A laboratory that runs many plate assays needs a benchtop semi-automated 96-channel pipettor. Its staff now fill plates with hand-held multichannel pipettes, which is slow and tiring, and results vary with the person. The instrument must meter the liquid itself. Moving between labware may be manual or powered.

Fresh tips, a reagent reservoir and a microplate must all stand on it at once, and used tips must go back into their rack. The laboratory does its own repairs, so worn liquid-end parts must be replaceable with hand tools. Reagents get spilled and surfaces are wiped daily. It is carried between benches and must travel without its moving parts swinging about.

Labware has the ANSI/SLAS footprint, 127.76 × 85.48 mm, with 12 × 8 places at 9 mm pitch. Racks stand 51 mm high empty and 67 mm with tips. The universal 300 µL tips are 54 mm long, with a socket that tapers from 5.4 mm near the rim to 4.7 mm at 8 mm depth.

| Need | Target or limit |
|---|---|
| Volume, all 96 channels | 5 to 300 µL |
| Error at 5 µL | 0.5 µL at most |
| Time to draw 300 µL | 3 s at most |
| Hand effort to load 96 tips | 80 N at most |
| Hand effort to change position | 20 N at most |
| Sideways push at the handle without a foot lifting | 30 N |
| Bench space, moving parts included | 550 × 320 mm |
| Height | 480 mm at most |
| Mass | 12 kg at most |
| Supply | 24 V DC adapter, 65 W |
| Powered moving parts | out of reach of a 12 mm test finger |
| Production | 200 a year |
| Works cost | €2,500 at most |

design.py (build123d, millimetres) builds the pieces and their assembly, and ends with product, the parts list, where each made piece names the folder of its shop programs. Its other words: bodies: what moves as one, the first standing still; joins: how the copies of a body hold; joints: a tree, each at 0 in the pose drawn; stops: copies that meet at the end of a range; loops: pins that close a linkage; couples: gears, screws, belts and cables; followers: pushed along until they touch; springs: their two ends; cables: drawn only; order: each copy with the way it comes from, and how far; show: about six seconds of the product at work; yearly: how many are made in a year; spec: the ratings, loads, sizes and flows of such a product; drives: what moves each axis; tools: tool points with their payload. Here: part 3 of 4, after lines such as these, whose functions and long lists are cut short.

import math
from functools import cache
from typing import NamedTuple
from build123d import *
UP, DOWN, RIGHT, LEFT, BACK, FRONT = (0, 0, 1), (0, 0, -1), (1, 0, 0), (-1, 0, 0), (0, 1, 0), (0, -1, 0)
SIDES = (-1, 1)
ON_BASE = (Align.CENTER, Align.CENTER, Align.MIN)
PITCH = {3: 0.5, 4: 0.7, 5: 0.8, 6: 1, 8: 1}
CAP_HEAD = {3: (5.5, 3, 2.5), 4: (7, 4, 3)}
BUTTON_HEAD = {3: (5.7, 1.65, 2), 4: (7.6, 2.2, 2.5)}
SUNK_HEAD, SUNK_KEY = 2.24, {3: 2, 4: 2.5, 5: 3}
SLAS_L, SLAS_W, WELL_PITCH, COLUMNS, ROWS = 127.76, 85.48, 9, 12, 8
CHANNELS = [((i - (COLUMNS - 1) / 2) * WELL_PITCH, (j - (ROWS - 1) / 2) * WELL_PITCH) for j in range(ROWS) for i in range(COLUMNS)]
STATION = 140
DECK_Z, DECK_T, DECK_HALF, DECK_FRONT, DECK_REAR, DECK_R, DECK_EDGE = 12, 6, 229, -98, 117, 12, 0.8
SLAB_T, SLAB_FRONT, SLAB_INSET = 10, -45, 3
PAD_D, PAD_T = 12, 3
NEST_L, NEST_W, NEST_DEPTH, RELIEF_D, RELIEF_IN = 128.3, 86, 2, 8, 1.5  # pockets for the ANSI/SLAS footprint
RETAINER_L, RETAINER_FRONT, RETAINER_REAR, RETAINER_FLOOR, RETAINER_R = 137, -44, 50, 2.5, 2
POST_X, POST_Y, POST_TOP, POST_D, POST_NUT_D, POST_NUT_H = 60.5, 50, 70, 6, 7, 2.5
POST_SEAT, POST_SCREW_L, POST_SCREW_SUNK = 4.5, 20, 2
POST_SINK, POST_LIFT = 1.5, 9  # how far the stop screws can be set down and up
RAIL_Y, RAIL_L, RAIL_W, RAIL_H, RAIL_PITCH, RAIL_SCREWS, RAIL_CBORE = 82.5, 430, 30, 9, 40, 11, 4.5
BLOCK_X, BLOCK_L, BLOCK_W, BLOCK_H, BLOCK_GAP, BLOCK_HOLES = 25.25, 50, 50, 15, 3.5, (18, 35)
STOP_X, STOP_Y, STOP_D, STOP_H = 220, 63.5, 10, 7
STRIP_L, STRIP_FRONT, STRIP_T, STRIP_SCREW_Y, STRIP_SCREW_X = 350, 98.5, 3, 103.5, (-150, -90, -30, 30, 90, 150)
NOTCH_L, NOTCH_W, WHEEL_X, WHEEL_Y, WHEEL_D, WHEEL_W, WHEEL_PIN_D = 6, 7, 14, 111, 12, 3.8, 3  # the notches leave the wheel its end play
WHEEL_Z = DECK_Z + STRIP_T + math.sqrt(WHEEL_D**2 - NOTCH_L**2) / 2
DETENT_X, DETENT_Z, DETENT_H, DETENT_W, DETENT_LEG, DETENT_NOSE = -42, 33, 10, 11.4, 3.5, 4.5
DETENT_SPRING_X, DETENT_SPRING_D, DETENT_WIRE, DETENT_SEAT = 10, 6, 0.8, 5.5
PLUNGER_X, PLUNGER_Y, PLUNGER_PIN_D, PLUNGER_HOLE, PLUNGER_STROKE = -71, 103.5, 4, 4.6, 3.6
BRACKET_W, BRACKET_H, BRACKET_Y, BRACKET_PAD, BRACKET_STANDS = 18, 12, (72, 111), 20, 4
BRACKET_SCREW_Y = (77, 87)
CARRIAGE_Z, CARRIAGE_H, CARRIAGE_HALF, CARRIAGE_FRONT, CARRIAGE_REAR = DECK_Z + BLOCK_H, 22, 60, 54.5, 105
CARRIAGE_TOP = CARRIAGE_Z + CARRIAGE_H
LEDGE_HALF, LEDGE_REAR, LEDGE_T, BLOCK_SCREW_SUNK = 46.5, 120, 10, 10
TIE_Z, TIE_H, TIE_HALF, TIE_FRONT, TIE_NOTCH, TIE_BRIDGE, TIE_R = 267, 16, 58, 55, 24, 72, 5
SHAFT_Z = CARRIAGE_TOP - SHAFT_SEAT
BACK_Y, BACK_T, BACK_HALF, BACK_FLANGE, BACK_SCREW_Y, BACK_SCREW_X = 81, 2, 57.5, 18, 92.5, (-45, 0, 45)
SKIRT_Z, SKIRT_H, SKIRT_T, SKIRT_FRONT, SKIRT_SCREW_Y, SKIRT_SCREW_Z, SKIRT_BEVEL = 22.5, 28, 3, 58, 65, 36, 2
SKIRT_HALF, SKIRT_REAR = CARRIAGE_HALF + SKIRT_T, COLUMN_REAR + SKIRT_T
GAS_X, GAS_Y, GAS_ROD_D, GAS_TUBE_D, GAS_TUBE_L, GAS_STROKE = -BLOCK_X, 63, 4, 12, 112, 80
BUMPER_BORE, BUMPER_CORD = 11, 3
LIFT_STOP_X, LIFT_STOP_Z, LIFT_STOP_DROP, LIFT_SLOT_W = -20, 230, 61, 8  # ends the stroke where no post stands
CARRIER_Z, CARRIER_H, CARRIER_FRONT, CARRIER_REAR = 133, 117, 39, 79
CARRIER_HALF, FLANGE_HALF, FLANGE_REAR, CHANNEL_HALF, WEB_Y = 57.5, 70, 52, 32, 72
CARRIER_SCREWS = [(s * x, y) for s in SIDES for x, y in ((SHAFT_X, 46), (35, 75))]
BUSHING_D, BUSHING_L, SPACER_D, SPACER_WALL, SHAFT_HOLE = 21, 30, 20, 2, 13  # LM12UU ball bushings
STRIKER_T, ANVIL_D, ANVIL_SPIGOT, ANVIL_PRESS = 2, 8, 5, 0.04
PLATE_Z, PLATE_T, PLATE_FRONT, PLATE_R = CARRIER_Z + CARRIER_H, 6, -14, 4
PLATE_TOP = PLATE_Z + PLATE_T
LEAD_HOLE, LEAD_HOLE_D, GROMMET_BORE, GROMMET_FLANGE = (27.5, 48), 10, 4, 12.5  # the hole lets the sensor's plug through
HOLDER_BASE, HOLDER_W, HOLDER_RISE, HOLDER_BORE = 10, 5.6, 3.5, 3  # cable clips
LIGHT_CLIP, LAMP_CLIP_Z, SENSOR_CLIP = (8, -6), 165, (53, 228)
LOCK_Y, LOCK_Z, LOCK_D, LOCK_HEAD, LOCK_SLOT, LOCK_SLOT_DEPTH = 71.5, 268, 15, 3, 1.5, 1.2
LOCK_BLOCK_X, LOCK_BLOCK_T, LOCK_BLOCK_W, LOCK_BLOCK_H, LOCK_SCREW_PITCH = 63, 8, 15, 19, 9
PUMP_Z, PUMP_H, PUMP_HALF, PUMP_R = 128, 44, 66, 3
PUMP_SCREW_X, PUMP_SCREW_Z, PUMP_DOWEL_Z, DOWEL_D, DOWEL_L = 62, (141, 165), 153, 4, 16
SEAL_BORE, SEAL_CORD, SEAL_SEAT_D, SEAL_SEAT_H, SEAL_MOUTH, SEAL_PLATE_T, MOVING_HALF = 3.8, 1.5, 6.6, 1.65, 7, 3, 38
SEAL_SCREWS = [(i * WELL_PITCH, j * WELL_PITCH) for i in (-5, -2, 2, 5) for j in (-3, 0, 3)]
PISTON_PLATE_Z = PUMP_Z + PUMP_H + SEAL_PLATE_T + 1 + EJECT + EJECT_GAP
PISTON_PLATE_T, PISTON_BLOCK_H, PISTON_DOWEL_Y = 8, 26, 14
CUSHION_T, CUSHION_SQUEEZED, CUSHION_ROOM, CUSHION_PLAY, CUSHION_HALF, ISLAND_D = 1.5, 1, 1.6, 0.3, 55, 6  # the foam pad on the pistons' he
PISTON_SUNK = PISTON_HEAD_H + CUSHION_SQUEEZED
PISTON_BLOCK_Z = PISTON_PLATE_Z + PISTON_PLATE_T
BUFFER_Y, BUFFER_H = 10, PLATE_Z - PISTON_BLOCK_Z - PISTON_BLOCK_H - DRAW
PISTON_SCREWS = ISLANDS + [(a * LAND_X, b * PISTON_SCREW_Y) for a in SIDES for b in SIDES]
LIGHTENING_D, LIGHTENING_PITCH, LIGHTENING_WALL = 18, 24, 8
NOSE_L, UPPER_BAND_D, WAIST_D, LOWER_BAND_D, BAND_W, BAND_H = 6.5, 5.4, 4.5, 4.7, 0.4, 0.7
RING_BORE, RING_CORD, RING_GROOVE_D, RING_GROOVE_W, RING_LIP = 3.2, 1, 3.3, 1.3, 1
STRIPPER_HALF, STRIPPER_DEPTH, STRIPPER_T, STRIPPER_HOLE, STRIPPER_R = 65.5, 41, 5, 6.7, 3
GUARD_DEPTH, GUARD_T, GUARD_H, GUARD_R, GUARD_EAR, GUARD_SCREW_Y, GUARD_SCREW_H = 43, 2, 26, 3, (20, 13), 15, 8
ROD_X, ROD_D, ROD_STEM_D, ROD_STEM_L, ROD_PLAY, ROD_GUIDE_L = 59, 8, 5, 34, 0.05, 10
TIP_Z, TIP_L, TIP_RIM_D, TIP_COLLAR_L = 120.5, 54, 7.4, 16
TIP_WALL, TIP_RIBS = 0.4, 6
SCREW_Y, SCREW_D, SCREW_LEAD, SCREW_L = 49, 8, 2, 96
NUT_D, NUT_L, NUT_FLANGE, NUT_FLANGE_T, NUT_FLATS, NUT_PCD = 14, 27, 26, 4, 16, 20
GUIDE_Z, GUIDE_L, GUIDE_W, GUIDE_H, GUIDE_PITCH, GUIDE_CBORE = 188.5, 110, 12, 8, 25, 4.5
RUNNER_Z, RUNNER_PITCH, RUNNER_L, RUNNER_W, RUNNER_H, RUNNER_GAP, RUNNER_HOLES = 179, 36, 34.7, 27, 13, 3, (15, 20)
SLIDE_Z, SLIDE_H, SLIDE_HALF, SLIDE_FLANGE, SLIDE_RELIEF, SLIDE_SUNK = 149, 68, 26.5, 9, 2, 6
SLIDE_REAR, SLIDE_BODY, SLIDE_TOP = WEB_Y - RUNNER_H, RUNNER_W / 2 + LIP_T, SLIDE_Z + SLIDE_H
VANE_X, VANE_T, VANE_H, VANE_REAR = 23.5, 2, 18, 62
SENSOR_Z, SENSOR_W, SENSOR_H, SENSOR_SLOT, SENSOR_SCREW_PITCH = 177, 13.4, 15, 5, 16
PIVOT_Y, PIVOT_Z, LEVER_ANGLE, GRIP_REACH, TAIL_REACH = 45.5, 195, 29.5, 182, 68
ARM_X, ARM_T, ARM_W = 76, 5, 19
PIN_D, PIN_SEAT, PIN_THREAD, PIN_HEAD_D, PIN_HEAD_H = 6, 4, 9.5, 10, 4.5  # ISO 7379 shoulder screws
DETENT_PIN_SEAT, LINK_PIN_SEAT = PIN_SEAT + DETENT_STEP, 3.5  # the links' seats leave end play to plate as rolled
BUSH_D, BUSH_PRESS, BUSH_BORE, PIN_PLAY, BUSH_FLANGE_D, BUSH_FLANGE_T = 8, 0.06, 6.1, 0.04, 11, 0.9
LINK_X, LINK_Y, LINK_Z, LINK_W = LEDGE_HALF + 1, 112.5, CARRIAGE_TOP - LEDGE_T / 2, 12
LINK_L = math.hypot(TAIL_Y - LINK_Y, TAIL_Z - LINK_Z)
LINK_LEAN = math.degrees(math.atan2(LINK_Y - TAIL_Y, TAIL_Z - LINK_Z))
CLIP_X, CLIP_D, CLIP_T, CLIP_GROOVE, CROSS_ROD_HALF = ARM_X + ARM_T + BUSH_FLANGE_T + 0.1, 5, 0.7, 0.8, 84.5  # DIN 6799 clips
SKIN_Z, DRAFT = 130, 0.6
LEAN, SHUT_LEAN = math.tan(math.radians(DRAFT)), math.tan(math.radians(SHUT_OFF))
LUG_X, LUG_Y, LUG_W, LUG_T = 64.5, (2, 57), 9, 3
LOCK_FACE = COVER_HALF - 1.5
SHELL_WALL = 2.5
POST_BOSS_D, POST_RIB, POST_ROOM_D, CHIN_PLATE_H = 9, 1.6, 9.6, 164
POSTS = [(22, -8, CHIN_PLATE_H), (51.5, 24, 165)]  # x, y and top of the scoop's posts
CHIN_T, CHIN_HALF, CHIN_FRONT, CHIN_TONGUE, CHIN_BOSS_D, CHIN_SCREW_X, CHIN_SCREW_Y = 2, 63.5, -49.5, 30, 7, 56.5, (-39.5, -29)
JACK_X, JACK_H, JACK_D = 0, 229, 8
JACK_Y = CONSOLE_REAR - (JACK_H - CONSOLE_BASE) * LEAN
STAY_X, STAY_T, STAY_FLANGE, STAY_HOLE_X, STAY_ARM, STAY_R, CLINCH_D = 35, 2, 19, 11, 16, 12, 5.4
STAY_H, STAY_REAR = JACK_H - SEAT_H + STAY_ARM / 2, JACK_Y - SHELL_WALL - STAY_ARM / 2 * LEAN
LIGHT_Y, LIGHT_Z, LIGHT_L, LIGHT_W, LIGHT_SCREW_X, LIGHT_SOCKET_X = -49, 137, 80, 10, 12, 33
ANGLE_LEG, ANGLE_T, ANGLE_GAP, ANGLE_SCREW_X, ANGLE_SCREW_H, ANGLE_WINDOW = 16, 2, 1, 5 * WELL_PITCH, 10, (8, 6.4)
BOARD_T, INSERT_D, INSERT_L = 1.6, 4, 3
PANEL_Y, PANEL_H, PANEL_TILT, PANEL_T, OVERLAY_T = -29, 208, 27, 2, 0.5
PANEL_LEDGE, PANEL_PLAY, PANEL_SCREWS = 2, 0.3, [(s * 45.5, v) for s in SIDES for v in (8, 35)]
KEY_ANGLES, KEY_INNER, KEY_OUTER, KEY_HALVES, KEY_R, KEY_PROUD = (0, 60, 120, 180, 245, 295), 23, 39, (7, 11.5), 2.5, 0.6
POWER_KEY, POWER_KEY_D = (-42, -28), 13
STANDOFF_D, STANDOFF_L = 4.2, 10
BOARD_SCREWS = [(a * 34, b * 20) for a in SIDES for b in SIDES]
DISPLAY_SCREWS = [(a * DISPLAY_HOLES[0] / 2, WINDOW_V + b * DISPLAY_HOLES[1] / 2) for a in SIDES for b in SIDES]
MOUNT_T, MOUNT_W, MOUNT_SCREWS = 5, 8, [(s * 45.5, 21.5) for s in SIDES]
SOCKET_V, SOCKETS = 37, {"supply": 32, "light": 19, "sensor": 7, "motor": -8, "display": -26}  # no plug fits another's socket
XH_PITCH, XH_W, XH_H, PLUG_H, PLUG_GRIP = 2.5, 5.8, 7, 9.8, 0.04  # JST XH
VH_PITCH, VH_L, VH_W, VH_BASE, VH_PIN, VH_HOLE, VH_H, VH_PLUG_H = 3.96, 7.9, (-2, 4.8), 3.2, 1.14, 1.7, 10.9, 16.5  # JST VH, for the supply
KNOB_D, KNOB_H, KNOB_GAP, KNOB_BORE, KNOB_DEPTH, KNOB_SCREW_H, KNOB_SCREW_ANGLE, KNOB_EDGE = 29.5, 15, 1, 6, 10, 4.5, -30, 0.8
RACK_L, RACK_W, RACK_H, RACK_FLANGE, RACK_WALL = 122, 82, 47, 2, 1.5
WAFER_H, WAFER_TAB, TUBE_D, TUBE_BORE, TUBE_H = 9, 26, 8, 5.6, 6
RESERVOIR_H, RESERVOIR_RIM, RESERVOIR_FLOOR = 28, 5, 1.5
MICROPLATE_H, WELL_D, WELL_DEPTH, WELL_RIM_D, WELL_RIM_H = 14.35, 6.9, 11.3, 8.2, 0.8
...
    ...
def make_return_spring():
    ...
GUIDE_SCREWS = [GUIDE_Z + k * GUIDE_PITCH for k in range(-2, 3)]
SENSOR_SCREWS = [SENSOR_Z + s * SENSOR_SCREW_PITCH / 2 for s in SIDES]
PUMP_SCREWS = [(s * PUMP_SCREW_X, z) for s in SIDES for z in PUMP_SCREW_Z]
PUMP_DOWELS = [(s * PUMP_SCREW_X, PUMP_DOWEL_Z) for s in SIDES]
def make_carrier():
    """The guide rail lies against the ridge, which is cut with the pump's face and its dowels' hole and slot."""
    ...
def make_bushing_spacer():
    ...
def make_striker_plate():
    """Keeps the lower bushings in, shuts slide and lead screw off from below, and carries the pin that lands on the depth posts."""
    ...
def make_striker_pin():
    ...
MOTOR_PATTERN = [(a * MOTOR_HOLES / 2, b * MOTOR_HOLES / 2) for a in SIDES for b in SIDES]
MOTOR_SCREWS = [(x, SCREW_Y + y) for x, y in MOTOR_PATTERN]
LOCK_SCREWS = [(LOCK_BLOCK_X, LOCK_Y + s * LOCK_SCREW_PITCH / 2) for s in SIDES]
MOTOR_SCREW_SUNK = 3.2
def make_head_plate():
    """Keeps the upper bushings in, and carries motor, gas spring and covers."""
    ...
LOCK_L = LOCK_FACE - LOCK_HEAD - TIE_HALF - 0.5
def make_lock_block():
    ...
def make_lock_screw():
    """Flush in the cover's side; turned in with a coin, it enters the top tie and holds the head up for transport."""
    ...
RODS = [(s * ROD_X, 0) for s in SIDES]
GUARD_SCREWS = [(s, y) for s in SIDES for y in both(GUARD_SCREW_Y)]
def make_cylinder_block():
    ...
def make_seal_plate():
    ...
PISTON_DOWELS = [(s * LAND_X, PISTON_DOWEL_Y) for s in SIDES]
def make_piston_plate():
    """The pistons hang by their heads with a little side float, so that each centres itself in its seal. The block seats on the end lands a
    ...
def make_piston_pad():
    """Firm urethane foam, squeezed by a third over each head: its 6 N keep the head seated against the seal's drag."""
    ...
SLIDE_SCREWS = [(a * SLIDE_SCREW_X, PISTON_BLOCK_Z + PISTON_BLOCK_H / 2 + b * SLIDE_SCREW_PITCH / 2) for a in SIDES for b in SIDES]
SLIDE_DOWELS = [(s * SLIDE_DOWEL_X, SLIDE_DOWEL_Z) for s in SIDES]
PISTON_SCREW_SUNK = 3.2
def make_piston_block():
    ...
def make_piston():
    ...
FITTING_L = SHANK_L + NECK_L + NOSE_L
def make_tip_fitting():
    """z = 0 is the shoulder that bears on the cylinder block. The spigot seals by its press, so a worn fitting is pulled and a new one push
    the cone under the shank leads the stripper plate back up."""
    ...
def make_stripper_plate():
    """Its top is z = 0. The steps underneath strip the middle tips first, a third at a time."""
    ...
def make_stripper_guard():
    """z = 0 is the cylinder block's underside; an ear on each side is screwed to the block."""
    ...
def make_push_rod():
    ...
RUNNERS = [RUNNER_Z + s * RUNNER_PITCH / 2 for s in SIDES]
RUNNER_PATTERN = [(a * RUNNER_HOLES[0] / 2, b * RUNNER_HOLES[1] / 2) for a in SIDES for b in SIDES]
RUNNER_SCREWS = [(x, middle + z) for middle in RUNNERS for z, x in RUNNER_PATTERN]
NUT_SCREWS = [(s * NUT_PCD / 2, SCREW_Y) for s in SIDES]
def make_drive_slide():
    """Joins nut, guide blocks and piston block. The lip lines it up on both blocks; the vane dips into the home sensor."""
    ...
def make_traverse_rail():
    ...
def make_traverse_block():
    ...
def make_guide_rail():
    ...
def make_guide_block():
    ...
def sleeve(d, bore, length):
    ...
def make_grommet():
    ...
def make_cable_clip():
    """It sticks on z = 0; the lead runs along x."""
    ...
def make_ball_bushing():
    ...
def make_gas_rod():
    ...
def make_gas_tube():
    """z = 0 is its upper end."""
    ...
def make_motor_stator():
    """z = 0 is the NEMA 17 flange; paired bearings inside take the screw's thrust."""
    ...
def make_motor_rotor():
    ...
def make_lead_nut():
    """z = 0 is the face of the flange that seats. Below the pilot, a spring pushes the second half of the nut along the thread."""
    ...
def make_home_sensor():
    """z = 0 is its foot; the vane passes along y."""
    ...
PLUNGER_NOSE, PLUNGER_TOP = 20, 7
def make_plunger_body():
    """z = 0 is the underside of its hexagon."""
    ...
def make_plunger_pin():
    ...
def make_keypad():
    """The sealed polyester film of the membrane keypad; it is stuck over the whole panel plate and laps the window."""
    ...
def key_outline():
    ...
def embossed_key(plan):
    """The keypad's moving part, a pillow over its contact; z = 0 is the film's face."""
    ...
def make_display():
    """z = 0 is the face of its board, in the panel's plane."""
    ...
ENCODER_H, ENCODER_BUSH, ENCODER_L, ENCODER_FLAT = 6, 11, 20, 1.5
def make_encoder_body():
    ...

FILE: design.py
def make_encoder_shaft():
    with BuildPart() as shaft:
        with Locations((0, 0, 2.05)):
            Cylinder(KNOB_BORE / 2 - 0.02, ENCODER_L - 2.05, align=ON_BASE)
            Cylinder(4.9, 1.9, align=ON_BASE)
        block((ENCODER_FLAT, KNOB_BORE), both(KNOB_BORE), (ENCODER_L - 7, ENCODER_L), Mode.SUBTRACT)
    return shaft.part


def socket(ways):
    """JST XH header, keyed by the slot in its wall."""
    span = (ways - 1) * XH_PITCH
    with BuildPart() as header:
        Box(span + 4.9, XH_W, XH_H, align=ON_BASE)
        block(both(span / 2 + 1.65), both(2.1), (2, XH_H), Mode.SUBTRACT)
        block(both(0.8), (0, XH_W), (2, XH_H), Mode.SUBTRACT)
    return header.part


def plug(ways):
    """JST XH housing, as it sits in its header."""
    span = (ways - 1) * XH_PITCH
    with BuildPart() as housing:
        block(both(span / 2 + 1.65 + PLUG_GRIP / 2), both(2.1 + PLUG_GRIP / 2), (2, PLUG_H))
        block(both(0.7), (0, XH_W / 2), (2, PLUG_H))
    return housing.part


def make_supply_socket():
    """JST VH header; the wall on one side keys the plug and takes its latch."""
    with BuildPart() as header:
        block(both(VH_L / 2), VH_W, (0, VH_BASE))
        block(both(VH_L / 2 - 1.2), (VH_W[0] - 1.7, VH_W[0]), (0, VH_H - 1.5))
        with GridLocations(VH_PITCH, 0, 2, 1):
            Box(VH_PIN, VH_PIN, VH_H, align=ON_BASE)
    return header.part


def make_supply_plug():
    """JST VH housing, as it sits on its header."""
    with BuildPart() as housing:
        block(both(VH_L / 2), VH_W, (VH_BASE, VH_PLUG_H))
        block(both(2), (VH_W[0] - 3, VH_W[0]), (VH_H - 1, VH_PLUG_H - 2))
        block(both(2), (VH_W[0] - 3, VH_W[0] - 1.8), (VH_H - 5, VH_H))
        with GridLocations(VH_PITCH, 0, 2, 1):
            Box(VH_PIN - PLUG_GRIP, VH_PIN - PLUG_GRIP, VH_H + 1, align=ON_BASE, mode=Mode.SUBTRACT)
    return housing.part


# ---------------------------------------------------------------- standard parts


def hex_socket(key, top, depth):
    """Sinks a hexagon socket into the part that is being built."""
    extrude(Plane.XY.offset(top) * hexagon(key), -depth, mode=Mode.SUBTRACT)


def shank(m, length):
    return [(0, -length), (0.38 * m, -length), (m / 2, 0.12 * m - length)]


def cap_screw(m, length):
    d, h, key = CAP_HEAD[m]
    with BuildPart() as screw:
        revolve(turned([*shank(m, length), (m / 2, 0), (d / 2, 0), (d / 2, 0.9 * h), (0.45 * d, h), (0, h)]))
        hex_socket(key, h, 0.55 * h)
    return screw.part


def button_screw(m, length):
    d, h, key = BUTTON_HEAD[m]
    with BuildPart() as screw:
        with BuildSketch(Plane.XZ):
            with BuildLine():
                Polyline((0.3 * d, h), (0, h), *shank(m, length), (m / 2, 0), (d / 2, 0), (d / 2, 0.15 * h))
                RadiusArc((0.3 * d, h), (d / 2, 0.15 * h), 0.6 * d)
            make_face()
        revolve()
        hex_socket(key, h, 0.65 * h)
    return screw.part


def sunk_screw(m, length):
    r = SUNK_HEAD * m / 2
    with BuildPart() as screw:
        revolve(turned([*shank(m, length), (m / 2, m / 2 - r), (r, 0), (0, 0)]))
        hex_socket(SUNK_KEY[m], 0, 0.4 * m)
    return screw.part


def shoulder_screw(length):
    r, pin, end = PIN_HEAD_D / 2, (PIN_D - PIN_PLAY) / 2, length + PIN_THREAD
    with BuildPart() as screw:
        revolve(turned([*shank(5, end), (2.5, -length), (pin - 0.3, -length), (pin, 0.6 - length), (pin, 0), (r, 0),
                        (r, PIN_HEAD_H - 0.5), (r - 0.5, PIN_HEAD_H), (0, PIN_HEAD_H)]))
        hex_socket(3, PIN_HEAD_H, 2.5)
    return screw.part


def set_screw(m, length):
    with BuildPart() as screw:
        revolve(turned([*shank(m, length), (m / 2, 0), (0, 0)]))
        hex_socket(m / 2, 0, 2)
    return screw.part


def thin_nut(m, flats, height):
    with BuildPart() as nut:
        extrude(hexagon(flats), height)
        Hole(m / 2)
    return nut.part


def make_clinch_nut():
    """M4, self-clinching; its shank goes down into the sheet."""
    with BuildPart() as nut:
        revolve(turned([(2, -0.9), (CLINCH_D / 2, -0.9), (CLINCH_D / 2, 0), (3.95, 0), (3.95, 2), (2, 2)]))
    return nut.part


def make_dowel():
    with BuildPart() as dowel:
        Cylinder(DOWEL_D / 2, DOWEL_L, align=ON_BASE)
        chamfer(dowel.edges().filter_by(GeomType.CIRCLE), 0.5)
    return dowel.part


def o_ring(bore, cord):
    with BuildPart() as ring:
        Torus((bore + cord) / 2, cord / 2)
    return ring.part


def make_e_clip():
    with BuildPart() as clip:
        add(sleeve(11, CLIP_D, CLIP_T))
        extrude(outline([(0, -2), (6, -3), (6, 3), (0, 2)]), CLIP_T, mode=Mode.SUBTRACT)
    return clip.part


def make_insert():
    with BuildPart() as insert:
        Cylinder(INSERT_D / 2, INSERT_L, align=(Align.CENTER, Align.CENTER, Align.MAX))
        Hole(3 / 2)
    return insert.part


def rubber_pad(height):
    with BuildPart() as pad:
        with Locations((0, 0, -height)):
            Cone(PAD_D / 2 - 1, PAD_D / 2, height, align=ON_BASE)
    return pad.part


def make_jack():
    with BuildPart() as jack:
        revolve(turned([(0, -13), (3.25, -13), (3.25, -8), (JACK_D / 2, -8), (JACK_D / 2, 0), (5, 0), (5, 2), (2.8, 2), (2.8, -7), (1, -7), (1, 1), (0, 1)]))
    return jack.part


# ---------------------------------------------------------------- labware that the pipettor works on


def make_tip():
    """A universal 300 microlitre tip; z = 0 is its rim. Its tapered collar slides over the fitting's ring up to the upper band; the ribs stand in the rack."""
    end, rim = PUMP_Z - FITTING_L - TIP_Z, TIP_RIM_D / 2
    collar = [(2.25, -TIP_COLLAR_L), (2.35, end - 1), (UPPER_BAND_D / 2, end + NOSE_L - BAND_W)]
    wall = [(r + TIP_WALL, z) for r, z in reversed(collar)]
    with BuildPart() as tip:
        revolve(turned([(rim, 0), (rim, -0.5), (wall[0][0], -0.5), *wall, (1.9, -36), (0.55, -TIP_L), (0.25, -TIP_L), (1.5, -36), *collar, (2.8, 0)]))
        rib = turned([(rim - 0.1, -0.3), (3.3, -TIP_COLLAR_L), (2.5, -TIP_COLLAR_L), (2.6, end - 1), (2.9, -0.3)])
        for k in range(TIP_RIBS):
            extrude(Rot(0, 0, 360 * k / TIP_RIBS) * rib, 0.3, both=True)
    return tip.part


def make_tip_rack():
    with BuildPart() as rack:
        extrude(rectangle(both(SLAS_L / 2), both(SLAS_W / 2), 3), RACK_FLANGE)
        extrude(rectangle(both(RACK_L / 2), both(RACK_W / 2), 3), RACK_H)
        for wall, floor in ((RACK_WALL, RACK_H - WAFER_H - 2), (2 * RACK_WALL, RACK_FLANGE)):
            extrude(Plane.XY.offset(floor) * rectangle(both(RACK_L / 2 - wall), both(RACK_W / 2 - wall), 1.5), RACK_H, mode=Mode.SUBTRACT)
        # Finger notches, label field with two ribs, and the lid's catch and hinge pins
        extrude(Plane.YZ * outline([(-20, RACK_H), (-15, RACK_H - 6), (15, RACK_H - 6), (20, RACK_H)]), RACK_L, both=True, mode=Mode.SUBTRACT)
        extrude(Plane.XZ.offset(RACK_W / 2) * outline([(-52, 4), (52, 4), (49, 36), (-49, 36)], 3), -0.8, mode=Mode.SUBTRACT)
        block(both(3), (RACK_W / 2, RACK_W / 2 + 1.5), (RACK_H - 11, RACK_H - 6))
        for s in SIDES:
            block((s * 17, s * 18.5), (-RACK_W / 2, 1 - RACK_W / 2), (4, 36))
            with Locations(Plane((s * (RACK_L / 2 - 1), 5 - RACK_W / 2, RACK_H - 11), z_dir=(s, 0, 0))):
                Cylinder(2.2, 5, align=ON_BASE)
    return rack.part


def make_rack_wafer():
    half_l, half_w = RACK_L / 2 - RACK_WALL - 0.1, RACK_W / 2 - RACK_WALL - 0.1
    with BuildPart() as wafer:
        extrude(rectangle(both(half_l), both(half_w), 1.5), WAFER_H)
        extrude(rectangle(both(half_l - 1.2), both(half_w - 1.2)), WAFER_H - 1.5, mode=Mode.SUBTRACT)
        # A tab in each of the rack's finger notches
        block(both(RACK_L / 2), both(WAFER_TAB / 2), (WAFER_H - 1.5, WAFER_H))
        with Locations(*level(CHANNELS, WAFER_H)):
            Cylinder(TUBE_D / 2, TUBE_H, align=ON_BASE)
        drill([plain(level(CHANNELS, WAFER_H + TUBE_H), UP, TUBE_BORE, WAFER_H + TUBE_H)])
    return wafer.part


def make_reservoir():
    with BuildPart() as reservoir:
        extrude(rectangle(both(SLAS_L / 2), both(SLAS_W / 2), 3), RESERVOIR_H)
        fillet(reservoir.edges().group_by(Axis.Z)[-1], 1)
        extrude(Plane.XY.offset(RESERVOIR_FLOOR) * rectangle(both(SLAS_L / 2 - RESERVOIR_RIM), both(SLAS_W / 2 - RESERVOIR_RIM), 2), RESERVOIR_H, mode=Mode.SUBTRACT)
        # The skirt is hollow between ribs
        with GridLocations(2 * WELL_PITCH, SLAS_W - RESERVOIR_RIM, 6, 2):
            Box(2 * WELL_PITCH - 1, RESERVOIR_RIM - 2, RESERVOIR_H - 1.5, align=ON_BASE, mode=Mode.SUBTRACT)
    return reservoir.part

def make_microplate():
    with BuildPart() as plate:
        extrude(rectangle(both(SLAS_L / 2), both(SLAS_W / 2), 3), 2.5)
        extrude(rectangle(both(SLAS_L / 2 - 2), both(SLAS_W / 2 - 2), 2), MICROPLATE_H)
        # The top is sunk between the frame and the rims of the wells
        with BuildSketch(Plane.XY.offset(MICROPLATE_H)):
            RectangleRounded(SLAS_L - 7, SLAS_W - 7, 1)
            with Locations(*CHANNELS):
                Circle(WELL_RIM_D / 2, mode=Mode.SUBTRACT)
        extrude(amount=-WELL_RIM_H, mode=Mode.SUBTRACT)
        drill([pocketed(level(CHANNELS, MICROPLATE_H), UP, WELL_D, WELL_DEPTH)])
    return plate.part


# ---------------------------------------------------------------- places

SKIN = Pos(0, 0, SKIN_Z)
FACE = SKIN * PANEL.location
PANEL_BACK = FACE * Pos(0, 0, -OVERLAY_T - PANEL_T)
BOARD_FACE = FACE * Pos(0, 0, -OVERLAY_T - STANDOFF_L)
BOARD_BACK = BOARD_FACE * Pos(0, 0, -BOARD_T)
KNOB = FACE * Pos(0, 0, KNOB_GAP) * Rot(0, 0, KNOB_SCREW_ANGLE)
LIGHT = Pos(0, LIGHT_Y, LIGHT_Z)
JACK = SKIN * Plane((JACK_X, JACK_Y, JACK_H), RIGHT, (0, 1, LEAN)).location
LEVER = Pos(0, PIVOT_Y, PIVOT_Z) * Rot(-LEVER_ANGLE, 0, 0)
GRIP = LEVER * Pos(0, -GRIP_REACH, 0)
DETENT = Pos(DETENT_X, CARRIAGE_REAR + 0.3, DETENT_Z)
PLUNGER = Pos(PLUNGER_X, PLUNGER_Y, CARRIAGE_Z + BRACKET_H)
WHEEL_FACE = CARRIAGE_REAR + 0.3 + DETENT_W - WHEEL_PIN_L
CABLE_CLIPS = [Plane((*LIGHT_CLIP, PLATE_TOP), FRONT, UP), Plane((LIGHT_SOCKET_X, -CARRIER_FRONT, LAMP_CLIP_Z), DOWN, FRONT), Plane((CHANNEL_HALF, *SENSOR_CLIP), DOWN, LEFT)]
FLIP = Rot(180, 0, 0)


def sideways(x, out):
    """On the x axis, looking to one side, with its own x along +y."""
    return Plane((x, 0, 0), BACK, (out, 0, 0)).location


def link_place(s):
    return Pos(0, LINK_Y, LINK_Z) * Rot(90 + LINK_LEAN, 0, 0) * sideways(s * LINK_X, s)


def on_web(x, z):
    return Plane((x, WEB_Y, z), UP, FRONT).location


def socket_place(name):
    if name == "lamp":
        return LIGHT * Pos(LIGHT_SOCKET_X, 0, 0)
    return BOARD_BACK * Pos(SOCKETS[name], SOCKET_V, 0) * FLIP


if __name__ == "__main__":
    foot_pad, end_stop, depth_post, post_nut = rubber_pad(PAD_T), sleeve(STOP_D, 4.2, STOP_H), make_depth_post(), make_post_nut()
    traverse_block, shaft, bumper, ball_bushing, spacer = make_traverse_block(), make_shaft(), o_ring(BUMPER_BORE, BUMPER_CORD), make_ball_bushing(), make_bushing_spacer()
    fitting, tip_seal, seal, piston, tip = make_tip_fitting(), o_ring(RING_BORE, RING_CORD), o_ring(SEAL_BORE, SEAL_CORD), make_piston(), make_tip()
    push_rod, return_spring, dowel = make_push_rod(), make_return_spring(), make_dowel()
    arm, link, bush, e_clip = make_lever_arm(), make_link(), make_pivot_bush(), make_e_clip()
    guide_block, stay, clinch_nut, key = make_guide_block(), make_console_stay(), make_clinch_nut(), embossed_key(key_outline())
    insert, standoff, mount, cable_clip = make_insert(), sleeve(STANDOFF_D, 3, STANDOFF_L), make_display_mount(), make_cable_clip()
    cap_screw, button_screw, sunk_screw, shoulder_screw, socket, plug = map(cache, (cap_screw, button_screw, sunk_screw, shoulder_screw, socket, plug))
    assembly = Compound(children=[
        Pos(0, 0, DECK_Z) * make_deck(),  # Deck-1
        *[Pos(x, y, PAD_T) * foot_pad for x, y in PADS],  # Foot pad
        Pos(0, RAIL_Y, DECK_Z) * make_traverse_rail(),  # Traverse rail-1
        *[p * cap_screw(4, 12) for p in places(level(RAIL_HOLES, DECK_Z + RAIL_H - RAIL_CBORE), UP)],  # Rail screw
        *[Pos(x, y, DECK_Z) * end_stop for x, y in STOPS],  # End stop
        *[p * button_screw(4, 12) for p in places(level(STOPS, DECK_Z + STOP_H), UP)],  # End stop screw
        Pos(0, 0, DECK_Z) * make_detent_strip(),  # Detent strip-1
        *[p * sunk_screw(3, 8) for p in places(level(STRIP_SCREWS, DECK_Z + STRIP_T), UP)],  # Strip screw
        Pos(-STATION, 0, DECK_Z) * make_rack_retainer(),  # Rack retainer-1
        *[Pos(x - STATION, y, DECK_Z + RETAINER_FLOOR) * sunk_screw(3, 8) for x, y in RETAINER_SCREWS],  # Retainer screw
        *[Pos(x - STATION, y, DECK_Z + RETAINER_FLOOR) * button_screw(3, 8) for x, y in RACK_STOPS],  # Rack stop screw
        *[Pos(x, y, POST_Z) * depth_post for x, y in DEPTH_POSTS],  # Depth post
        *[p * button_screw(3, 8) for p in places(level(DEPTH_POSTS, DECK_Z - SLAB_T + POST_SCREW_SUNK), DOWN)],  # Post foot screw
        *[Pos(x, y, POST_END) * post_nut for x, y in DEPTH_POSTS],  # Post nut
        *[Pos(x, y, POST_END + POST_NUT_H + POST_SINK) * cap_screw(4, POST_SCREW_L) for x, y in DEPTH_POSTS],  # Post screw
        *[Pos(s * BLOCK_X, RAIL_Y, DECK_Z) * traverse_block for s in SIDES],  # Traverse block
        Pos(0, 0, CARRIAGE_Z) * make_carriage(),  # Carriage-1
        *[p * cap_screw(4, 16) for p in places(level(BLOCK_SCREWS, CARRIAGE_TOP - BLOCK_SCREW_SUNK), UP)],  # Block screw
        *[Pos(x, y, SHAFT_Z) * shaft for x, y in SHAFTS],  # Shaft
        *[p * sunk_screw(5, 16) for p in places(level(SHAFTS, CARRIAGE_Z), DOWN) + places(level(SHAFTS, TIE_Z + TIE_H), UP)],  # Shaft screw
        *[Pos(x, y, TIE_Z - BUMPER_CORD / 2) * bumper for x, y in SHAFTS],  # Top bumper
        Pos(0, 0, TIE_Z) * make_top_tie(),  # Top tie-1
        Pos(0, BACK_Y, CARRIAGE_TOP) * make_column_plate(),  # Column plate-1
        *[p * button_screw(4, 8) for p in places(level(BACK_SCREWS, CARRIAGE_TOP + BACK_T), UP) + places([(x, y + BACK_T, TIE_Z + z) for x, y, z in TIE_SCREWS], BACK)],  # Column plate screw
        Pos(0, 0, 0) * make_column_cover(),  # Column cover-1
        Pos(0, 0, 0) * make_skirt(),  # Skirt-1
        *[p * button_screw(3, 10) for p in places([(x, SKIRT_REAR, z) for x, z in COLUMN_SCREWS], BACK)],  # Column screw
        *[p * sunk_screw(3, 8) for s in SIDES for p in places([(s * SKIRT_HALF, SKIRT_SCREW_Y, SKIRT_SCREW_Z)], (s, 0, 0))],  # Skirt screw
        *[p * button_screw(3, 8) for p in places(level(LID_SCREWS, COLUMN_TOP), UP)],  # Lid screw
        DETENT * make_detent_arm(),  # Detent arm-1
        places([(DETENT_X, CARRIAGE_REAR - DETENT_PIN_SEAT, DETENT_Z)], BACK, 16)[0] * shoulder_screw(16),  # Detent pivot-1
        places([(WHEEL_X, WHEEL_FACE + 0.15, WHEEL_Z)], BACK)[0] * make_detent_wheel(),  # Detent wheel-1
        places([(WHEEL_X, WHEEL_FACE, WHEEL_Z)], FRONT)[0] * make_wheel_pin(),  # Wheel pin-1
        Pos(DETENT_SPRING_X, WHEEL_Y, DETENT_SPRING_Z) * make_detent_spring(),  # Detent spring-1
        Pos(-CARRIAGE_HALF, 0, CARRIAGE_Z) * make_lock_bracket(),  # Lock bracket-1
        *[p * cap_screw(4, 25) for p in places([(-CARRIAGE_HALF - BRACKET_W, y, CARRIAGE_Z + BRACKET_H / 2) for y in BRACKET_SCREW_Y], LEFT)],  # Bracket screw
        PLUNGER * make_plunger_body(),  # Plunger body-1
        PLUNGER * make_plunger_pin(),  # Plunger pin-1
        Pos(GAS_X, GAS_Y, CARRIAGE_TOP) * make_gas_rod(),  # Gas spring rod-1
        Pos(GAS_X, GAS_Y, PLATE_Z) * make_gas_tube(),  # Gas spring tube-1
        Pos(GAS_X, GAS_Y, PLATE_TOP) * button_screw(4, 12),  # Gas spring screw-1
        Pos(0, 0, CARRIER_Z) * make_carrier(),  # Carrier-1
        places([(LIFT_STOP_X, CARRIER_REAR, LIFT_STOP_Z)], BACK)[0] * cap_screw(4, 6),  # Lift stop screw-1
        *[Pos(x, y, z) * ball_bushing for z in (CARRIER_Z, PLATE_Z - BUSHING_L) for x, y in SHAFTS],  # Ball bushing
        *[Pos(x, y, CARRIER_Z + BUSHING_L) * spacer for x, y in SHAFTS],  # Bushing spacer
        Pos(0, 0, CARRIER_Z - STRIKER_T) * make_striker_plate(),  # Striker plate-1
        Pos(POST_X, POST_Y, CARRIER_Z - STRIKER_T) * make_striker_pin(),  # Striker pin-1
        *[p * button_screw(4, 8) for p in places(level(CARRIER_SCREWS, CARRIER_Z - STRIKER_T), DOWN)],  # Striker screw
        Pos(0, 0, PLATE_Z) * make_head_plate(),  # Head plate-1
        *[p * sunk_screw(4, 16) for p in places(level(CARRIER_SCREWS, PLATE_TOP), UP)],  # Head plate screw
        Pos(*LEAD_HOLE, PLATE_TOP) * make_grommet(),  # Grommet-1
        Pos(0, BUFFER_Y, PLATE_Z) * rubber_pad(BUFFER_H),  # Piston buffer-1
        Pos(LOCK_BLOCK_X, LOCK_Y, PLATE_TOP) * make_lock_block(),  # Lock block-1
        *[p * cap_screw(3, 12) for p in places(level(LOCK_SCREWS, PLATE_Z), DOWN)],  # Lock block screw
        Pos(0, LOCK_Y, LOCK_Z) * sideways(LOCK_FACE - LOCK_HEAD, 1) * Rot(0, 0, 60) * make_lock_screw(),  # Lock screw-1
        Pos(LOCK_BLOCK_X, LOCK_Y, PLATE_TOP + LOCK_BLOCK_H) * set_screw(3, 4),  # Lock friction screw-1
        Pos(0, SCREW_Y, PLATE_TOP) * make_motor_stator(),  # Motor stator-1
        Pos(0, SCREW_Y, PLATE_TOP) * make_motor_rotor(),  # Motor rotor-1
        *[p * cap_screw(3, 6) for p in places(level(MOTOR_SCREWS, PLATE_Z + MOTOR_SCREW_SUNK), DOWN)],  # Motor screw
        on_web(0, GUIDE_Z) * make_guide_rail(),  # Guide rail-1
        *[on_web(0, z) * Pos(0, 0, GUIDE_H - GUIDE_CBORE) * cap_screw(3, 8) for z in GUIDE_SCREWS],  # Guide screw
        *[on_web(0, z) * guide_block for z in RUNNERS],  # Guide block
        on_web(VANE_X, SENSOR_Z) * Rot(0, 0, 90) * make_home_sensor(),  # Home sensor-1
        *[on_web(VANE_X, z) * Pos(0, 0, 3) * cap_screw(3, 8) for z in SENSOR_SCREWS],  # Sensor screw
        Pos(0, 0, SLIDE_Z) * make_drive_slide(),  # Drive slide-1
        *[p * cap_screw(3, 18) for p in places([(x, MOVING_HALF + SLIDE_SUNK, z) for x, z in RUNNER_SCREWS], FRONT)],  # Runner screw
        *[p * dowel for p in places([(x, MOVING_HALF - DOWEL_L / 2, z) for x, z in SLIDE_DOWELS], BACK)],  # Slide dowel
        Pos(0, SCREW_Y, SLIDE_TOP) * make_lead_nut(),  # Lead nut-1
        *[p * cap_screw(3, 10) for p in places(level(NUT_SCREWS, SLIDE_TOP + NUT_FLANGE_T), UP)],  # Nut screw
        Pos(0, 0, PUMP_Z) * make_cylinder_block(),  # Cylinder block-1
        *[p * cap_screw(4, 25) for p in places([(x, FLANGE_REAR, z) for x, z in PUMP_SCREWS], BACK)],  # Pump screw
        *[p * dowel for p in places([(x, CARRIER_FRONT - DOWEL_L / 2, z) for x, z in PUMP_DOWELS], BACK)],  # Pump dowel
        *[Pos(x, y, PUMP_Z) * fitting for x, y in CHANNELS],  # Tip fitting
        *[Pos(x, y, PUMP_Z - FITTING_L + RING_LIP + RING_GROOVE_W / 2) * tip_seal for x, y in CHANNELS],  # Tip seal
        *[Pos(x, y, PUMP_Z + PUMP_H - SEAL_SEAT_H / 2) * seal for x, y in CHANNELS],  # Piston seal
        Pos(0, 0, PUMP_Z + PUMP_H) * make_seal_plate(),  # Seal plate-1
        *[Pos(x, y, PUMP_Z + PUMP_H + SEAL_PLATE_T) * sunk_screw(3, 10) for x, y in SEAL_SCREWS],  # Seal plate screw
        Pos(0, 0, PISTON_PLATE_Z) * make_piston_plate(),  # Piston plate-1
        *[Pos(x, y, PISTON_PLATE_Z) * dowel for x, y in PISTON_DOWELS],  # Piston dowel
        *[Pos(x, y, PISTON_BLOCK_Z - PISTON_SUNK) * piston for x, y in CHANNELS],  # Piston
        Pos(0, 0, PISTON_BLOCK_Z - CUSHION_T) * make_piston_pad(),  # Piston pad-1
        Pos(0, 0, PISTON_BLOCK_Z) * make_piston_block(),  # Piston block-1
        *[Pos(x, y, PISTON_BLOCK_Z + PISTON_BLOCK_H - PISTON_SCREW_SUNK) * cap_screw(3, 30) for x, y in PISTON_SCREWS],  # Piston block screw
        *[p * cap_screw(4, 16) for p in places([(x, MOVING_HALF - LIGHTENING_WALL, z) for x, z in SLIDE_SCREWS], FRONT)],  # Slide screw
        Pos(0, 0, PUMP_Z) * make_stripper_plate(),  # Stripper plate-1
        *[Pos(x, y, PUMP_Z) * push_rod for x, y in RODS],  # Push rod
        *[Pos(x, y, PUMP_Z + ROD_GUIDE_L) * return_spring for x, y in RODS],  # Return spring
        *[p * sunk_screw(3, 10) for p in places(level(RODS, PUMP_Z - STRIPPER_T), DOWN)],  # Stripper screw
        Pos(0, 0, PUMP_Z) * make_stripper_guard(),  # Stripper guard-1
        *[p * button_screw(3, 6) for s, y in GUARD_SCREWS for p in places([(s * (PUMP_HALF + GUARD_T), y, PUMP_Z + GUARD_SCREW_H)], (s, 0, 0))],  # Guard screw
        *[p.location * cable_clip for p in CABLE_CLIPS],  # Cable clip
        SKIN * make_head_cover(),  # Head cover-1
        *[Pos(x, y, PLATE_TOP + LUG_T) * button_screw(4, 8) for x, y in LUGS],  # Cover screw
        Pos(0, -CARRIER_FRONT, LIGHT_Z) * make_light_angle(),  # Light angle-1
        *[p * button_screw(3, 6) for p in places([(x, -CARRIER_FRONT - ANGLE_T, z) for x, z in ANGLE_SCREWS], FRONT)],  # Angle screw
        LIGHT * FLIP * make_light_board(),  # Light board-1
        *[LIGHT * Pos(x, 0, -BOARD_T) * FLIP * button_screw(3, 5) for x, _ in LIGHT_SCREWS],  # Light screw
        SKIN * make_scoop(),  # Scoop-1
        *[SKIN * Pos(s * POSTS[1][0], *POSTS[1][1:]) * cap_screw(4, 45) for s in SIDES],  # Scoop screw
        *[Pos(s * STAY_X - STAY_HOLE_X, 0, PLATE_TOP) * stay for s in SIDES],  # Console stay
        *[p * clinch_nut for p in places([(s * STAY_X, STAY_REAR - STAY_T, SKIN_Z + JACK_H) for s in SIDES], FRONT)],  # Stay nut
        *[p * button_screw(4, 8) for p in places(level(STAY_SCREWS, PLATE_TOP + STAY_T), UP)],  # Stay screw
        SKIN * make_console(),  # Console-1
        *[p * button_screw(4, 8) for p in places([(s * STAY_X, JACK_Y, SKIN_Z + JACK_H) for s in SIDES], BACK)],  # Console rear screw
        *[p * insert for p in places(level(CHIN_SCREWS, SKIN_Z + CHIN_PLATE_H + CHIN_T), DOWN) + [PANEL_BACK * Pos(u, v, 0) for u, v in PANEL_SCREWS]],  # Insert
        SKIN * Pos(0, 0, CHIN_PLATE_H) * make_chin_plate(),  # Chin plate-1
        *[p * button_screw(3, 6) for p in places(level(CHIN_SCREWS, SKIN_Z + CHIN_PLATE_H), DOWN)],  # Chin screw
        *[SKIN * Pos(s * POSTS[0][0], POSTS[0][1], CHIN_PLATE_H + CHIN_T) * cap_screw(4, 45) for s in SIDES],  # Console screw
        JACK * make_jack(),  # Supply jack-1
        JACK * Pos(0, 0, -SHELL_WALL) * FLIP * thin_nut(JACK_D, 13, 4),  # Jack nut-1
        PANEL_BACK * make_panel_plate(),  # Panel plate-1
        *[PANEL_BACK * Pos(u, v, PANEL_T) * sunk_screw(3, 6) for u, v in PANEL_SCREWS],  # Panel screw
        *[PANEL_BACK * Pos(u, v, PANEL_T) * FLIP * standoff for u, v in BOARD_SCREWS],  # Standoff
        PANEL_BACK * make_window(),  # Window-1
        PANEL_BACK * Pos(0, 0, PANEL_T) * make_keypad(),  # Keypad-1
        *[FACE * Rot(0, 0, angle) * key for angle in KEY_ANGLES],  # Key
        FACE * Pos(*POWER_KEY) * embossed_key(Circle(POWER_KEY_D / 2)),  # Power key-1
        BOARD_BACK * make_main_board(),  # Main board-1
        *[BOARD_BACK * Pos(u, v, 0) * FLIP * button_screw(3, 6) for u, v in BOARD_SCREWS],  # Board screw
        *[p * mount for p in (BOARD_FACE * Pos(0, 0, MOUNT_T) * Rot(0, 180, 0), BOARD_FACE)],  # Display mount
        *[PANEL_BACK * Pos(u, v, 0) * sunk_screw(3, 8) for u, v in MOUNT_SCREWS],  # Mount screw
        BOARD_FACE * make_display(),  # Display-1
        *[BOARD_BACK * Pos(u, v, 0) * FLIP * button_screw(3, 6) for u, v in DISPLAY_SCREWS],  # Display screw
        socket_place("supply") * make_supply_socket(),  # Supply socket-1
        socket_place("supply") * make_supply_plug(),  # Supply plug-1
        *[socket_place(name) * socket(2) for name in ("light", "lamp")],  # Two-way socket
        *[socket_place(name) * plug(2) for name in ("light", "lamp")],  # Two-way plug
        socket_place("sensor") * socket(3),  # Sensor socket-1
        socket_place("sensor") * plug(3),  # Sensor plug-1
        socket_place("motor") * socket(4),  # Motor socket-1
        socket_place("motor") * plug(4),  # Motor plug-1
        socket_place("display") * socket(5),  # Display socket-1
        socket_place("display") * plug(5),  # Display plug-1
        BOARD_FACE * make_encoder_body(),  # Encoder body-1
        BOARD_FACE * Rot(0, 0, KNOB_SCREW_ANGLE) * make_encoder_shaft(),  # Encoder shaft-1
        KNOB * make_knob(),  # Knob-1
        KNOB * Pos(0, 0, KNOB_SCREW_H) * sideways(ENCODER_FLAT + 10, 1) * set_screw(3, 10),  # Knob screw-1
        *[LEVER * sideways(s * ARM_X, s) * arm for s in SIDES],  # Lever arm
        GRIP * make_grip_core(),  # Grip core-1
        *[GRIP * Pos(0, y, 0) * sideways(s * (ARM_X + ARM_T), s) * sunk_screw(3, 12) for s in SIDES for y in CORE_SCREWS],  # Grip screw
        GRIP * make_grip(),  # Grip-1
        *[LEVER * sideways(s * (FLANGE_HALF - PIN_SEAT + 16), s) * shoulder_screw(16) for s in SIDES],  # Lever pivot
        LEVER * Pos(0, TAIL_REACH, 0) * sideways(0, 1) * make_cross_rod(),  # Cross rod-1
        LEVER * Pos(0, TAIL_REACH, 0) * sideways(0, 1) * make_rod_sleeve(),  # Rod sleeve-1
        *[LEVER * Pos(0, TAIL_REACH, 0) * sideways(s * CLIP_X, s) * e_clip for s in SIDES],  # Rod clip
        *[link_place(s) * link for s in SIDES],  # Link
        *[p * bush for p in [LEVER * Pos(0, y, 0) * sideways(s * (ARM_X + ARM_T), s) for s in SIDES for y in (0, TAIL_REACH)] + [link_place(s) * Pos(x, 0, 0) * FLIP for s in SIDES for x in (0, LINK_L)]],  # Pivot bush
        *[Pos(0, LINK_Y, LINK_Z) * sideways(s * (LEDGE_HALF - LINK_PIN_SEAT + 10), s) * shoulder_screw(10) for s in SIDES],  # Link pivot
        Pos(-STATION, 0, DECK_Z + RETAINER_FLOOR) * make_tip_rack(),  # Tip rack-1
        Pos(-STATION, 0, DECK_Z + RETAINER_FLOOR + RACK_H - WAFER_H - 2) * make_rack_wafer(),  # Rack wafer-1
        Pos(0, 0, DECK_Z - NEST_DEPTH) * make_reservoir(),  # Reservoir-1
        Pos(STATION, 0, DECK_Z - NEST_DEPTH) * make_microplate(),  # Microplate-1
        *[Pos(x, y, TIP_Z) * tip for x, y in CHANNELS],  # Tip
    ])


# ---------------------------------------------------------------- product


def copies(name, count, first=1):
    return [f"{name}-{k}" for k in range(first, first + count)]


def each(count, *names):
    return [copy for name in names for copy in copies(name, count)]


def made(name, material, finish):
    return {name: {"folder": name.lower().replace(" ", "_"), "material": material, "finish": finish}}


def thread(male, d, pitch, start, end):
    return {"male": male, "d": d, "pitch": pitch, "from": list(start), "to": list(end)}


def bores(points, m, top, depth):
    return [thread(False, m, PITCH[m], (x, y, top), (x, y, top - depth)) for x, y in points]


def unit(name, material, finish, grams, **more):
    return {"bought": name, "material": material, "finish": finish, "grams": grams, **more}


def shoulder(length):
    return unit(f"ISO 7379 shoulder screw 6 x {length}, M5", "stainless steel 303", "stainless steel", 8,
                threads=[thread(True, 5, PITCH[5], (0, 0, -length), (0, 0, -length - PIN_THREAD))])


def put(names, way=UP, travel=60, **more):
    return {"put": [names] if isinstance(names, str) else names, "from": list(way), "travel": travel, **more}


def group(name, first, *steps):
    return {"group": name, "steps": [{"put": [first]}, *steps]}


def from_sides(name, travel=40, first=1):
    return [put(f"{name}-{first}", LEFT, travel), put(f"{name}-{first + 1}", RIGHT, travel)]

def lever_turn(lift):
    """How far the links have turned the lever, with the head lifted so far."""
    y, z = LINK_Y - PIVOT_Y, LINK_Z - PIVOT_Z - lift
    span = math.hypot(y, z)
    return round(LEVER_ANGLE + math.degrees(math.atan2(z, y) + math.acos((TAIL_REACH**2 + span**2 - LINK_L**2) / (2 * TAIL_REACH * span))), 2)


def on_panel(u, v, w):
    return list((FACE * Pos(u, v, w)).position)


def from_plug(name, height=PLUG_H):
    return ["head", on_panel(SOCKETS[name], SOCKET_V, PLUG_TOP + PLUG_H - height), INWARD]


def service_loop(name, quarters=7, pitch=-4):
    """A coil behind the plug, clear of the column, that lets the panel come out and the console lift off with the lead plugged in."""
    turns = [k * math.pi / 2 for k in range(quarters + 1)]
    return [((SOCKETS[name] + pitch * a / math.tau, LOOP_Y + LOOP_R * math.sin(a), LOOP_Z - LOOP_R * math.cos(a)), (0, math.cos(a), math.sin(a))) for a in turns]


def through_clip(k):
    return [(CABLE_CLIPS[k].from_local_coords((s * HOLDER_W / 2, 0, HOLDER_RISE)), CABLE_CLIPS[k].x_dir) for s in SIDES]


def lead(d, start, *way):
    return {"d": d, "finish": "black rubber", "through": [start, *(["head", list(p), list(heading)] for p, heading in way)]}


OUTWARD, INWARD = list(PANEL.z_dir), list(-PANEL.z_dir)
PLUG_TOP = -OVERLAY_T - STANDOFF_L - BOARD_T - PLUG_H
LOOP_Y, LOOP_Z, LOOP_R = 37, 366, 15
ALUMINIUM, STAINLESS, FREE_STAINLESS, ACETAL = "aluminium 6061-T6", "stainless steel 304", "stainless steel 303", "acetal (POM)"
OFF_WHITE, DARK_GREY, SHEET_ALUMINIUM = "#e6e6e2 plastic", "#3c3f44", "aluminium 5052-H32"
STEPPER = "NEMA 17 stepper 1.8 deg 1.5 A 0.45 N m with Tr8x2 lead screw"
# Head and lever weigh on the gas spring with 63 N
GAS_SPRING = f"low-friction gas spring 4/12, {GAS_STROKE} mm stroke, 80 N"
KEYPAD = "sealed membrane keypad, embossed polyester, 7 keys, self-adhesive, with 8-way flat tail"
INDEX_PLUNGER, ENCODER = "index plunger M8x1 with pull ring and rest position", "rotary encoder EC11, 20 detents, 6 mm D shaft"
COUNT, POST_TURN, POST_BACK = len(CHANNELS), 360 * POST_LIFT / PITCH[4], -360 * POST_SINK / PITCH[4]

pieces = {}
for name in ("Deck", "Carriage", "Top tie", "Carrier", "Head plate", "Lock block", "Lock bracket", "Cylinder block", "Seal plate", "Piston plate",
             "Piston block", "Stripper plate", "Drive slide", "Bushing spacer", "Link", "Grip core", "Panel plate", "Display mount", "Rod sleeve"):
    pieces |= made(name, ALUMINIUM, "aluminium")
for name in ("Detent strip", "Striker plate", "Lever arm", "Piston", "Detent spring", "Return spring"):
    pieces |= made(name, STAINLESS, "stainless steel")
for name in ("Depth post", "Post nut", "Wheel pin", "Striker pin", "Push rod", "Lock screw"):
    pieces |= made(name, FREE_STAINLESS, "stainless steel")
for name in ("Shaft", "Cross rod"):
    pieces |= made(name, "hardened shaft steel", "stainless steel")
for name in ("Column plate", "Console stay", "Light angle"):
    pieces |= made(name, SHEET_ALUMINIUM, "aluminium")
for row in (("Piston pad", "foam", "black rubber"), ("Detent arm", "brass C360", "brass"), ("Knob", ALUMINIUM, "black anodise"),
            ("Rack retainer", ACETAL, "white plastic"), ("Detent wheel", ACETAL, "white plastic"), ("Pivot bush", ACETAL, "black plastic"),
            ("Tip fitting", ACETAL, "black plastic"), ("Head cover", "ABS", OFF_WHITE), ("Console", "ABS", OFF_WHITE), ("Scoop", "ABS", f"{DARK_GREY} plastic"),
            *((name, SHEET_ALUMINIUM, f"{DARK_GREY} paint") for name in ("Column cover", "Skirt", "Chin plate")), ("Grip", "rubber EPDM", "#47494d rubber"),
            ("Window", "acrylic", "#101614 plastic"), ("Stripper guard", "PC", "clear"), ("Main board", "FR4", "green"), ("Light board", "FR4", "white")):
    pieces |= made(*row)
pieces["Depth post"]["threads"] = bores([(0, 0)], 4, POST_L, POST_HOLES[1].tap[1])
pieces["Post nut"]["threads"] = bores([(0, 0)], 4, POST_NUT_H, POST_NUT_H)
pieces["Lock screw"]["threads"] = [thread(True, 6, PITCH[6], (0, 0, -2), (0, 0, -LOCK_L))]
pieces["Lock block"]["threads"] = [thread(False, 6, PITCH[6], *((s * LOCK_BLOCK_T / 2, 0, LOCK_Z - PLATE_TOP) for s in SIDES))]

STANDARD = {
    "ISO4762 M3x6": ["Motor screw"], "ISO4762 M3x8": ["Guide screw", "Sensor screw"], "ISO4762 M3x10": ["Nut screw"],
    "ISO4762 M3x12": ["Lock block screw"], "ISO4762 M3x18": ["Runner screw"], "ISO4762 M3x30": ["Piston block screw"],
    "ISO4762 M4x6": ["Lift stop screw"], "ISO4762 M4x12": ["Rail screw"], "ISO4762 M4x16": ["Block screw", "Slide screw"], "ISO4762 M4x20": ["Post screw"],
    "ISO4762 M4x25": ["Bracket screw", "Pump screw"], "ISO4762 M4x45": ["Scoop screw", "Console screw"],
    "ISO7380 M3x5": ["Light screw"], "ISO7380 M3x6": ["Angle screw", "Guard screw", "Chin screw", "Board screw", "Display screw"],
    "ISO7380 M3x8": ["Post foot screw", "Rack stop screw", "Lid screw"], "ISO7380 M3x10": ["Column screw"],
    "ISO7380 M4x8": ["Column plate screw", "Striker screw", "Cover screw", "Stay screw", "Console rear screw"], "ISO7380 M4x12": ["End stop screw", "Gas spring screw"],
    "ISO10642 M3x6": ["Panel screw"], "ISO10642 M3x8": ["Strip screw", "Retainer screw", "Skirt screw", "Mount screw"], "ISO10642 M3x10": ["Seal plate screw", "Stripper screw"],
    "ISO10642 M3x12": ["Grip screw"], "ISO10642 M4x16": ["Head plate screw"], "ISO10642 M5x16": ["Shaft screw"],
    "ISO4026 M3x10": ["Knob screw"], "ISO4035 M8x1": ["Jack nut"], "ISO2338 4x16": ["Pump dowel", "Slide dowel", "Piston dowel"], "DIN6799 5": ["Rod clip"],
    "INSERT M3x3": ["Insert"], "STANDOFF M3x10": ["Standoff"], "FOOT 12x3": ["Foot pad"], "FOOT 12x6": ["Piston buffer"],
    "CLINCH M4": ["Stay nut"], "JACK 5.5x2.1": ["Supply jack"], "ORING 11x3": ["Top bumper"]}
pieces |= {name: {"bought": size} for size, names in STANDARD.items() for name in names}
# The screws that stand open on the deck and column, where reagents spill, are stainless
for name in ("Rail screw", "End stop screw", "Strip screw", "Retainer screw", "Rack stop screw", "Post screw", "Post foot screw", "Skirt screw", "Column screw", "Bracket screw", "Console rear screw"):
    pieces[name] |= {"material": STAINLESS, "finish": "stainless steel"}
pieces |= {
    "Piston seal": {"bought": "ORING 3.8x1.5", "material": "rubber FKM"},
    "Tip seal": {"bought": "ORING 3.2x1", "material": "rubber FKM"},
    "Traverse rail": unit("wide miniature profile rail, size 14, 430 long", "stainless steel 420", "stainless steel", 850),
    "Traverse block": unit("wide miniature ball block, size 14, preloaded, with wipers", "stainless steel 420", "stainless steel", 96, threads=bores(BLOCK_PATTERN, 4, BLOCK_H, 5.2)),
    "Guide rail": unit(f"miniature profile rail MGNR12, {GUIDE_L} long", "stainless steel 420", "stainless steel", 72),
    "Guide block": unit("miniature ball block MGN12C, preloaded Z1", "stainless steel 420", "stainless steel", 34, threads=bores(RUNNER_PATTERN, 3, RUNNER_H, 3.8)),
    "Ball bushing": unit("linear ball bushing LM12UU", "bearing steel 100Cr6", "steel", 42),
    "Grommet": unit(f"split push-in cable grommet for a {LEAD_HOLE_D} mm hole", "rubber EPDM", "black rubber", 0.6),
    "Cable clip": unit("self-adhesive cable clip 10 x 10 for leads to 3 mm", "PA6", "white plastic", 0.3),
    "Lock friction screw": unit("set screw M3x4 with nylon tip", FREE_STAINLESS, "stainless steel", 0.2, threads=[thread(True, 3, PITCH[3], (0, 0, 0), (0, 0, -4))]),
    "End stop": unit("rubber buffer 10 x 7 with steel sleeve", "rubber NBR", "black rubber", 1),
    "Gas spring rod": unit(GAS_SPRING, "steel C45", "chrome", 11, threads=[thread(True, 4, PITCH[4], (0, 0, 0), (0, 0, -6))]),
    "Gas spring tube": unit(GAS_SPRING, "mild steel S235", "black paint", 42, threads=bores([(0, 0)], 4, 0, 8)),
    "Motor stator": unit(STEPPER, "mild steel S235", "black paint", 290, threads=bores(MOTOR_PATTERN, 3, 0, -4.5)),
    "Motor rotor": unit(STEPPER, FREE_STAINLESS, "stainless steel", 105, threads=[thread(True, SCREW_D, SCREW_LEAD, (0, 0, -2), (0, 0, -SCREW_L))]),
    "Lead nut": unit("sprung anti-backlash nut Tr8x2", ACETAL, "black plastic", 7, threads=[thread(False, SCREW_D, SCREW_LEAD, (0, 0, NUT_FLANGE_T), (0, 0, NUT_FLANGE_T - NUT_L))]),
    "Home sensor": unit("slotted optical sensor 5 V 20 mA, with lead", "PC", "black plastic", 4),
    "Plunger body": unit(INDEX_PLUNGER, FREE_STAINLESS, "stainless steel", 8, threads=[thread(True, 8, PITCH[8], (0, 0, 0), (0, 0, -PLUNGER_NOSE))]),
    "Plunger pin": unit(INDEX_PLUNGER, FREE_STAINLESS, "stainless steel", 5),
    "Display": unit("vacuum fluorescent display module 2 x 20, 116 x 37, serial, 5 V 0.7 W", "glass", "black plastic", 45),
    "Keypad": unit(KEYPAD, "PET", "#efefec plastic", 8), "Key": unit(KEYPAD, "PET", "#7c7f84 plastic", 0.1), "Power key": unit(KEYPAD, "PET", "#7c7f84 plastic", 0.1),
    "Supply socket": unit("JST VH header B2P-VH, 10 A", "PA6", "white plastic", 0.8), "Supply plug": unit("JST VH housing VHR-2N, 10 A", "PA6", "white plastic", 0.8),
    "Encoder body": unit(ENCODER, "zinc", "steel", 3), "Encoder shaft": unit(ENCODER, ALUMINIUM, "aluminium", 2),
    "Lever pivot": shoulder(16), "Detent pivot": shoulder(16), "Link pivot": shoulder(10),
    "Tip": unit("pipette tip 300 microlitre", "PP", "clear", 0.3, prop=True),
    "Tip rack": unit("tip rack, ANSI/SLAS footprint", "PP", "#ecdfda plastic", 55, prop=True),
    "Rack wafer": unit("tip wafer, 96 places", "PP", "#ffb400 plastic", 22, prop=True),
    "Reservoir": unit("reagent reservoir, ANSI/SLAS footprint", "PP", "#f1cdd2 plastic", 50, prop=True, inside="#f0321e plastic"),
    "Microplate": unit("96-well microplate, ANSI/SLAS 1-2004", "PS", "clear", 60, prop=True)}
for name, ways in (("Two-way", 2), ("Sensor", 3), ("Motor", 4), ("Display", 5)):
    pieces[f"{name} socket"] = unit(f"JST XH header B{ways}B-XH-A, 3 A", "PA6", "white plastic", 0.4)
    pieces[f"{name} plug"] = unit(f"JST XH housing XHP-{ways}, 3 A", "PA6", "white plastic", 0.3)

KEYPAD_PARTS = ["Keypad-1", *copies("Key", len(KEY_ANGLES)), "Power key-1"]
BOARD_SOCKETS = each(1, "Supply socket", "Two-way socket", "Sensor socket", "Motor socket", "Display socket")
BOARD_PLUGS = [name.replace("socket", "plug") for name in BOARD_SOCKETS]
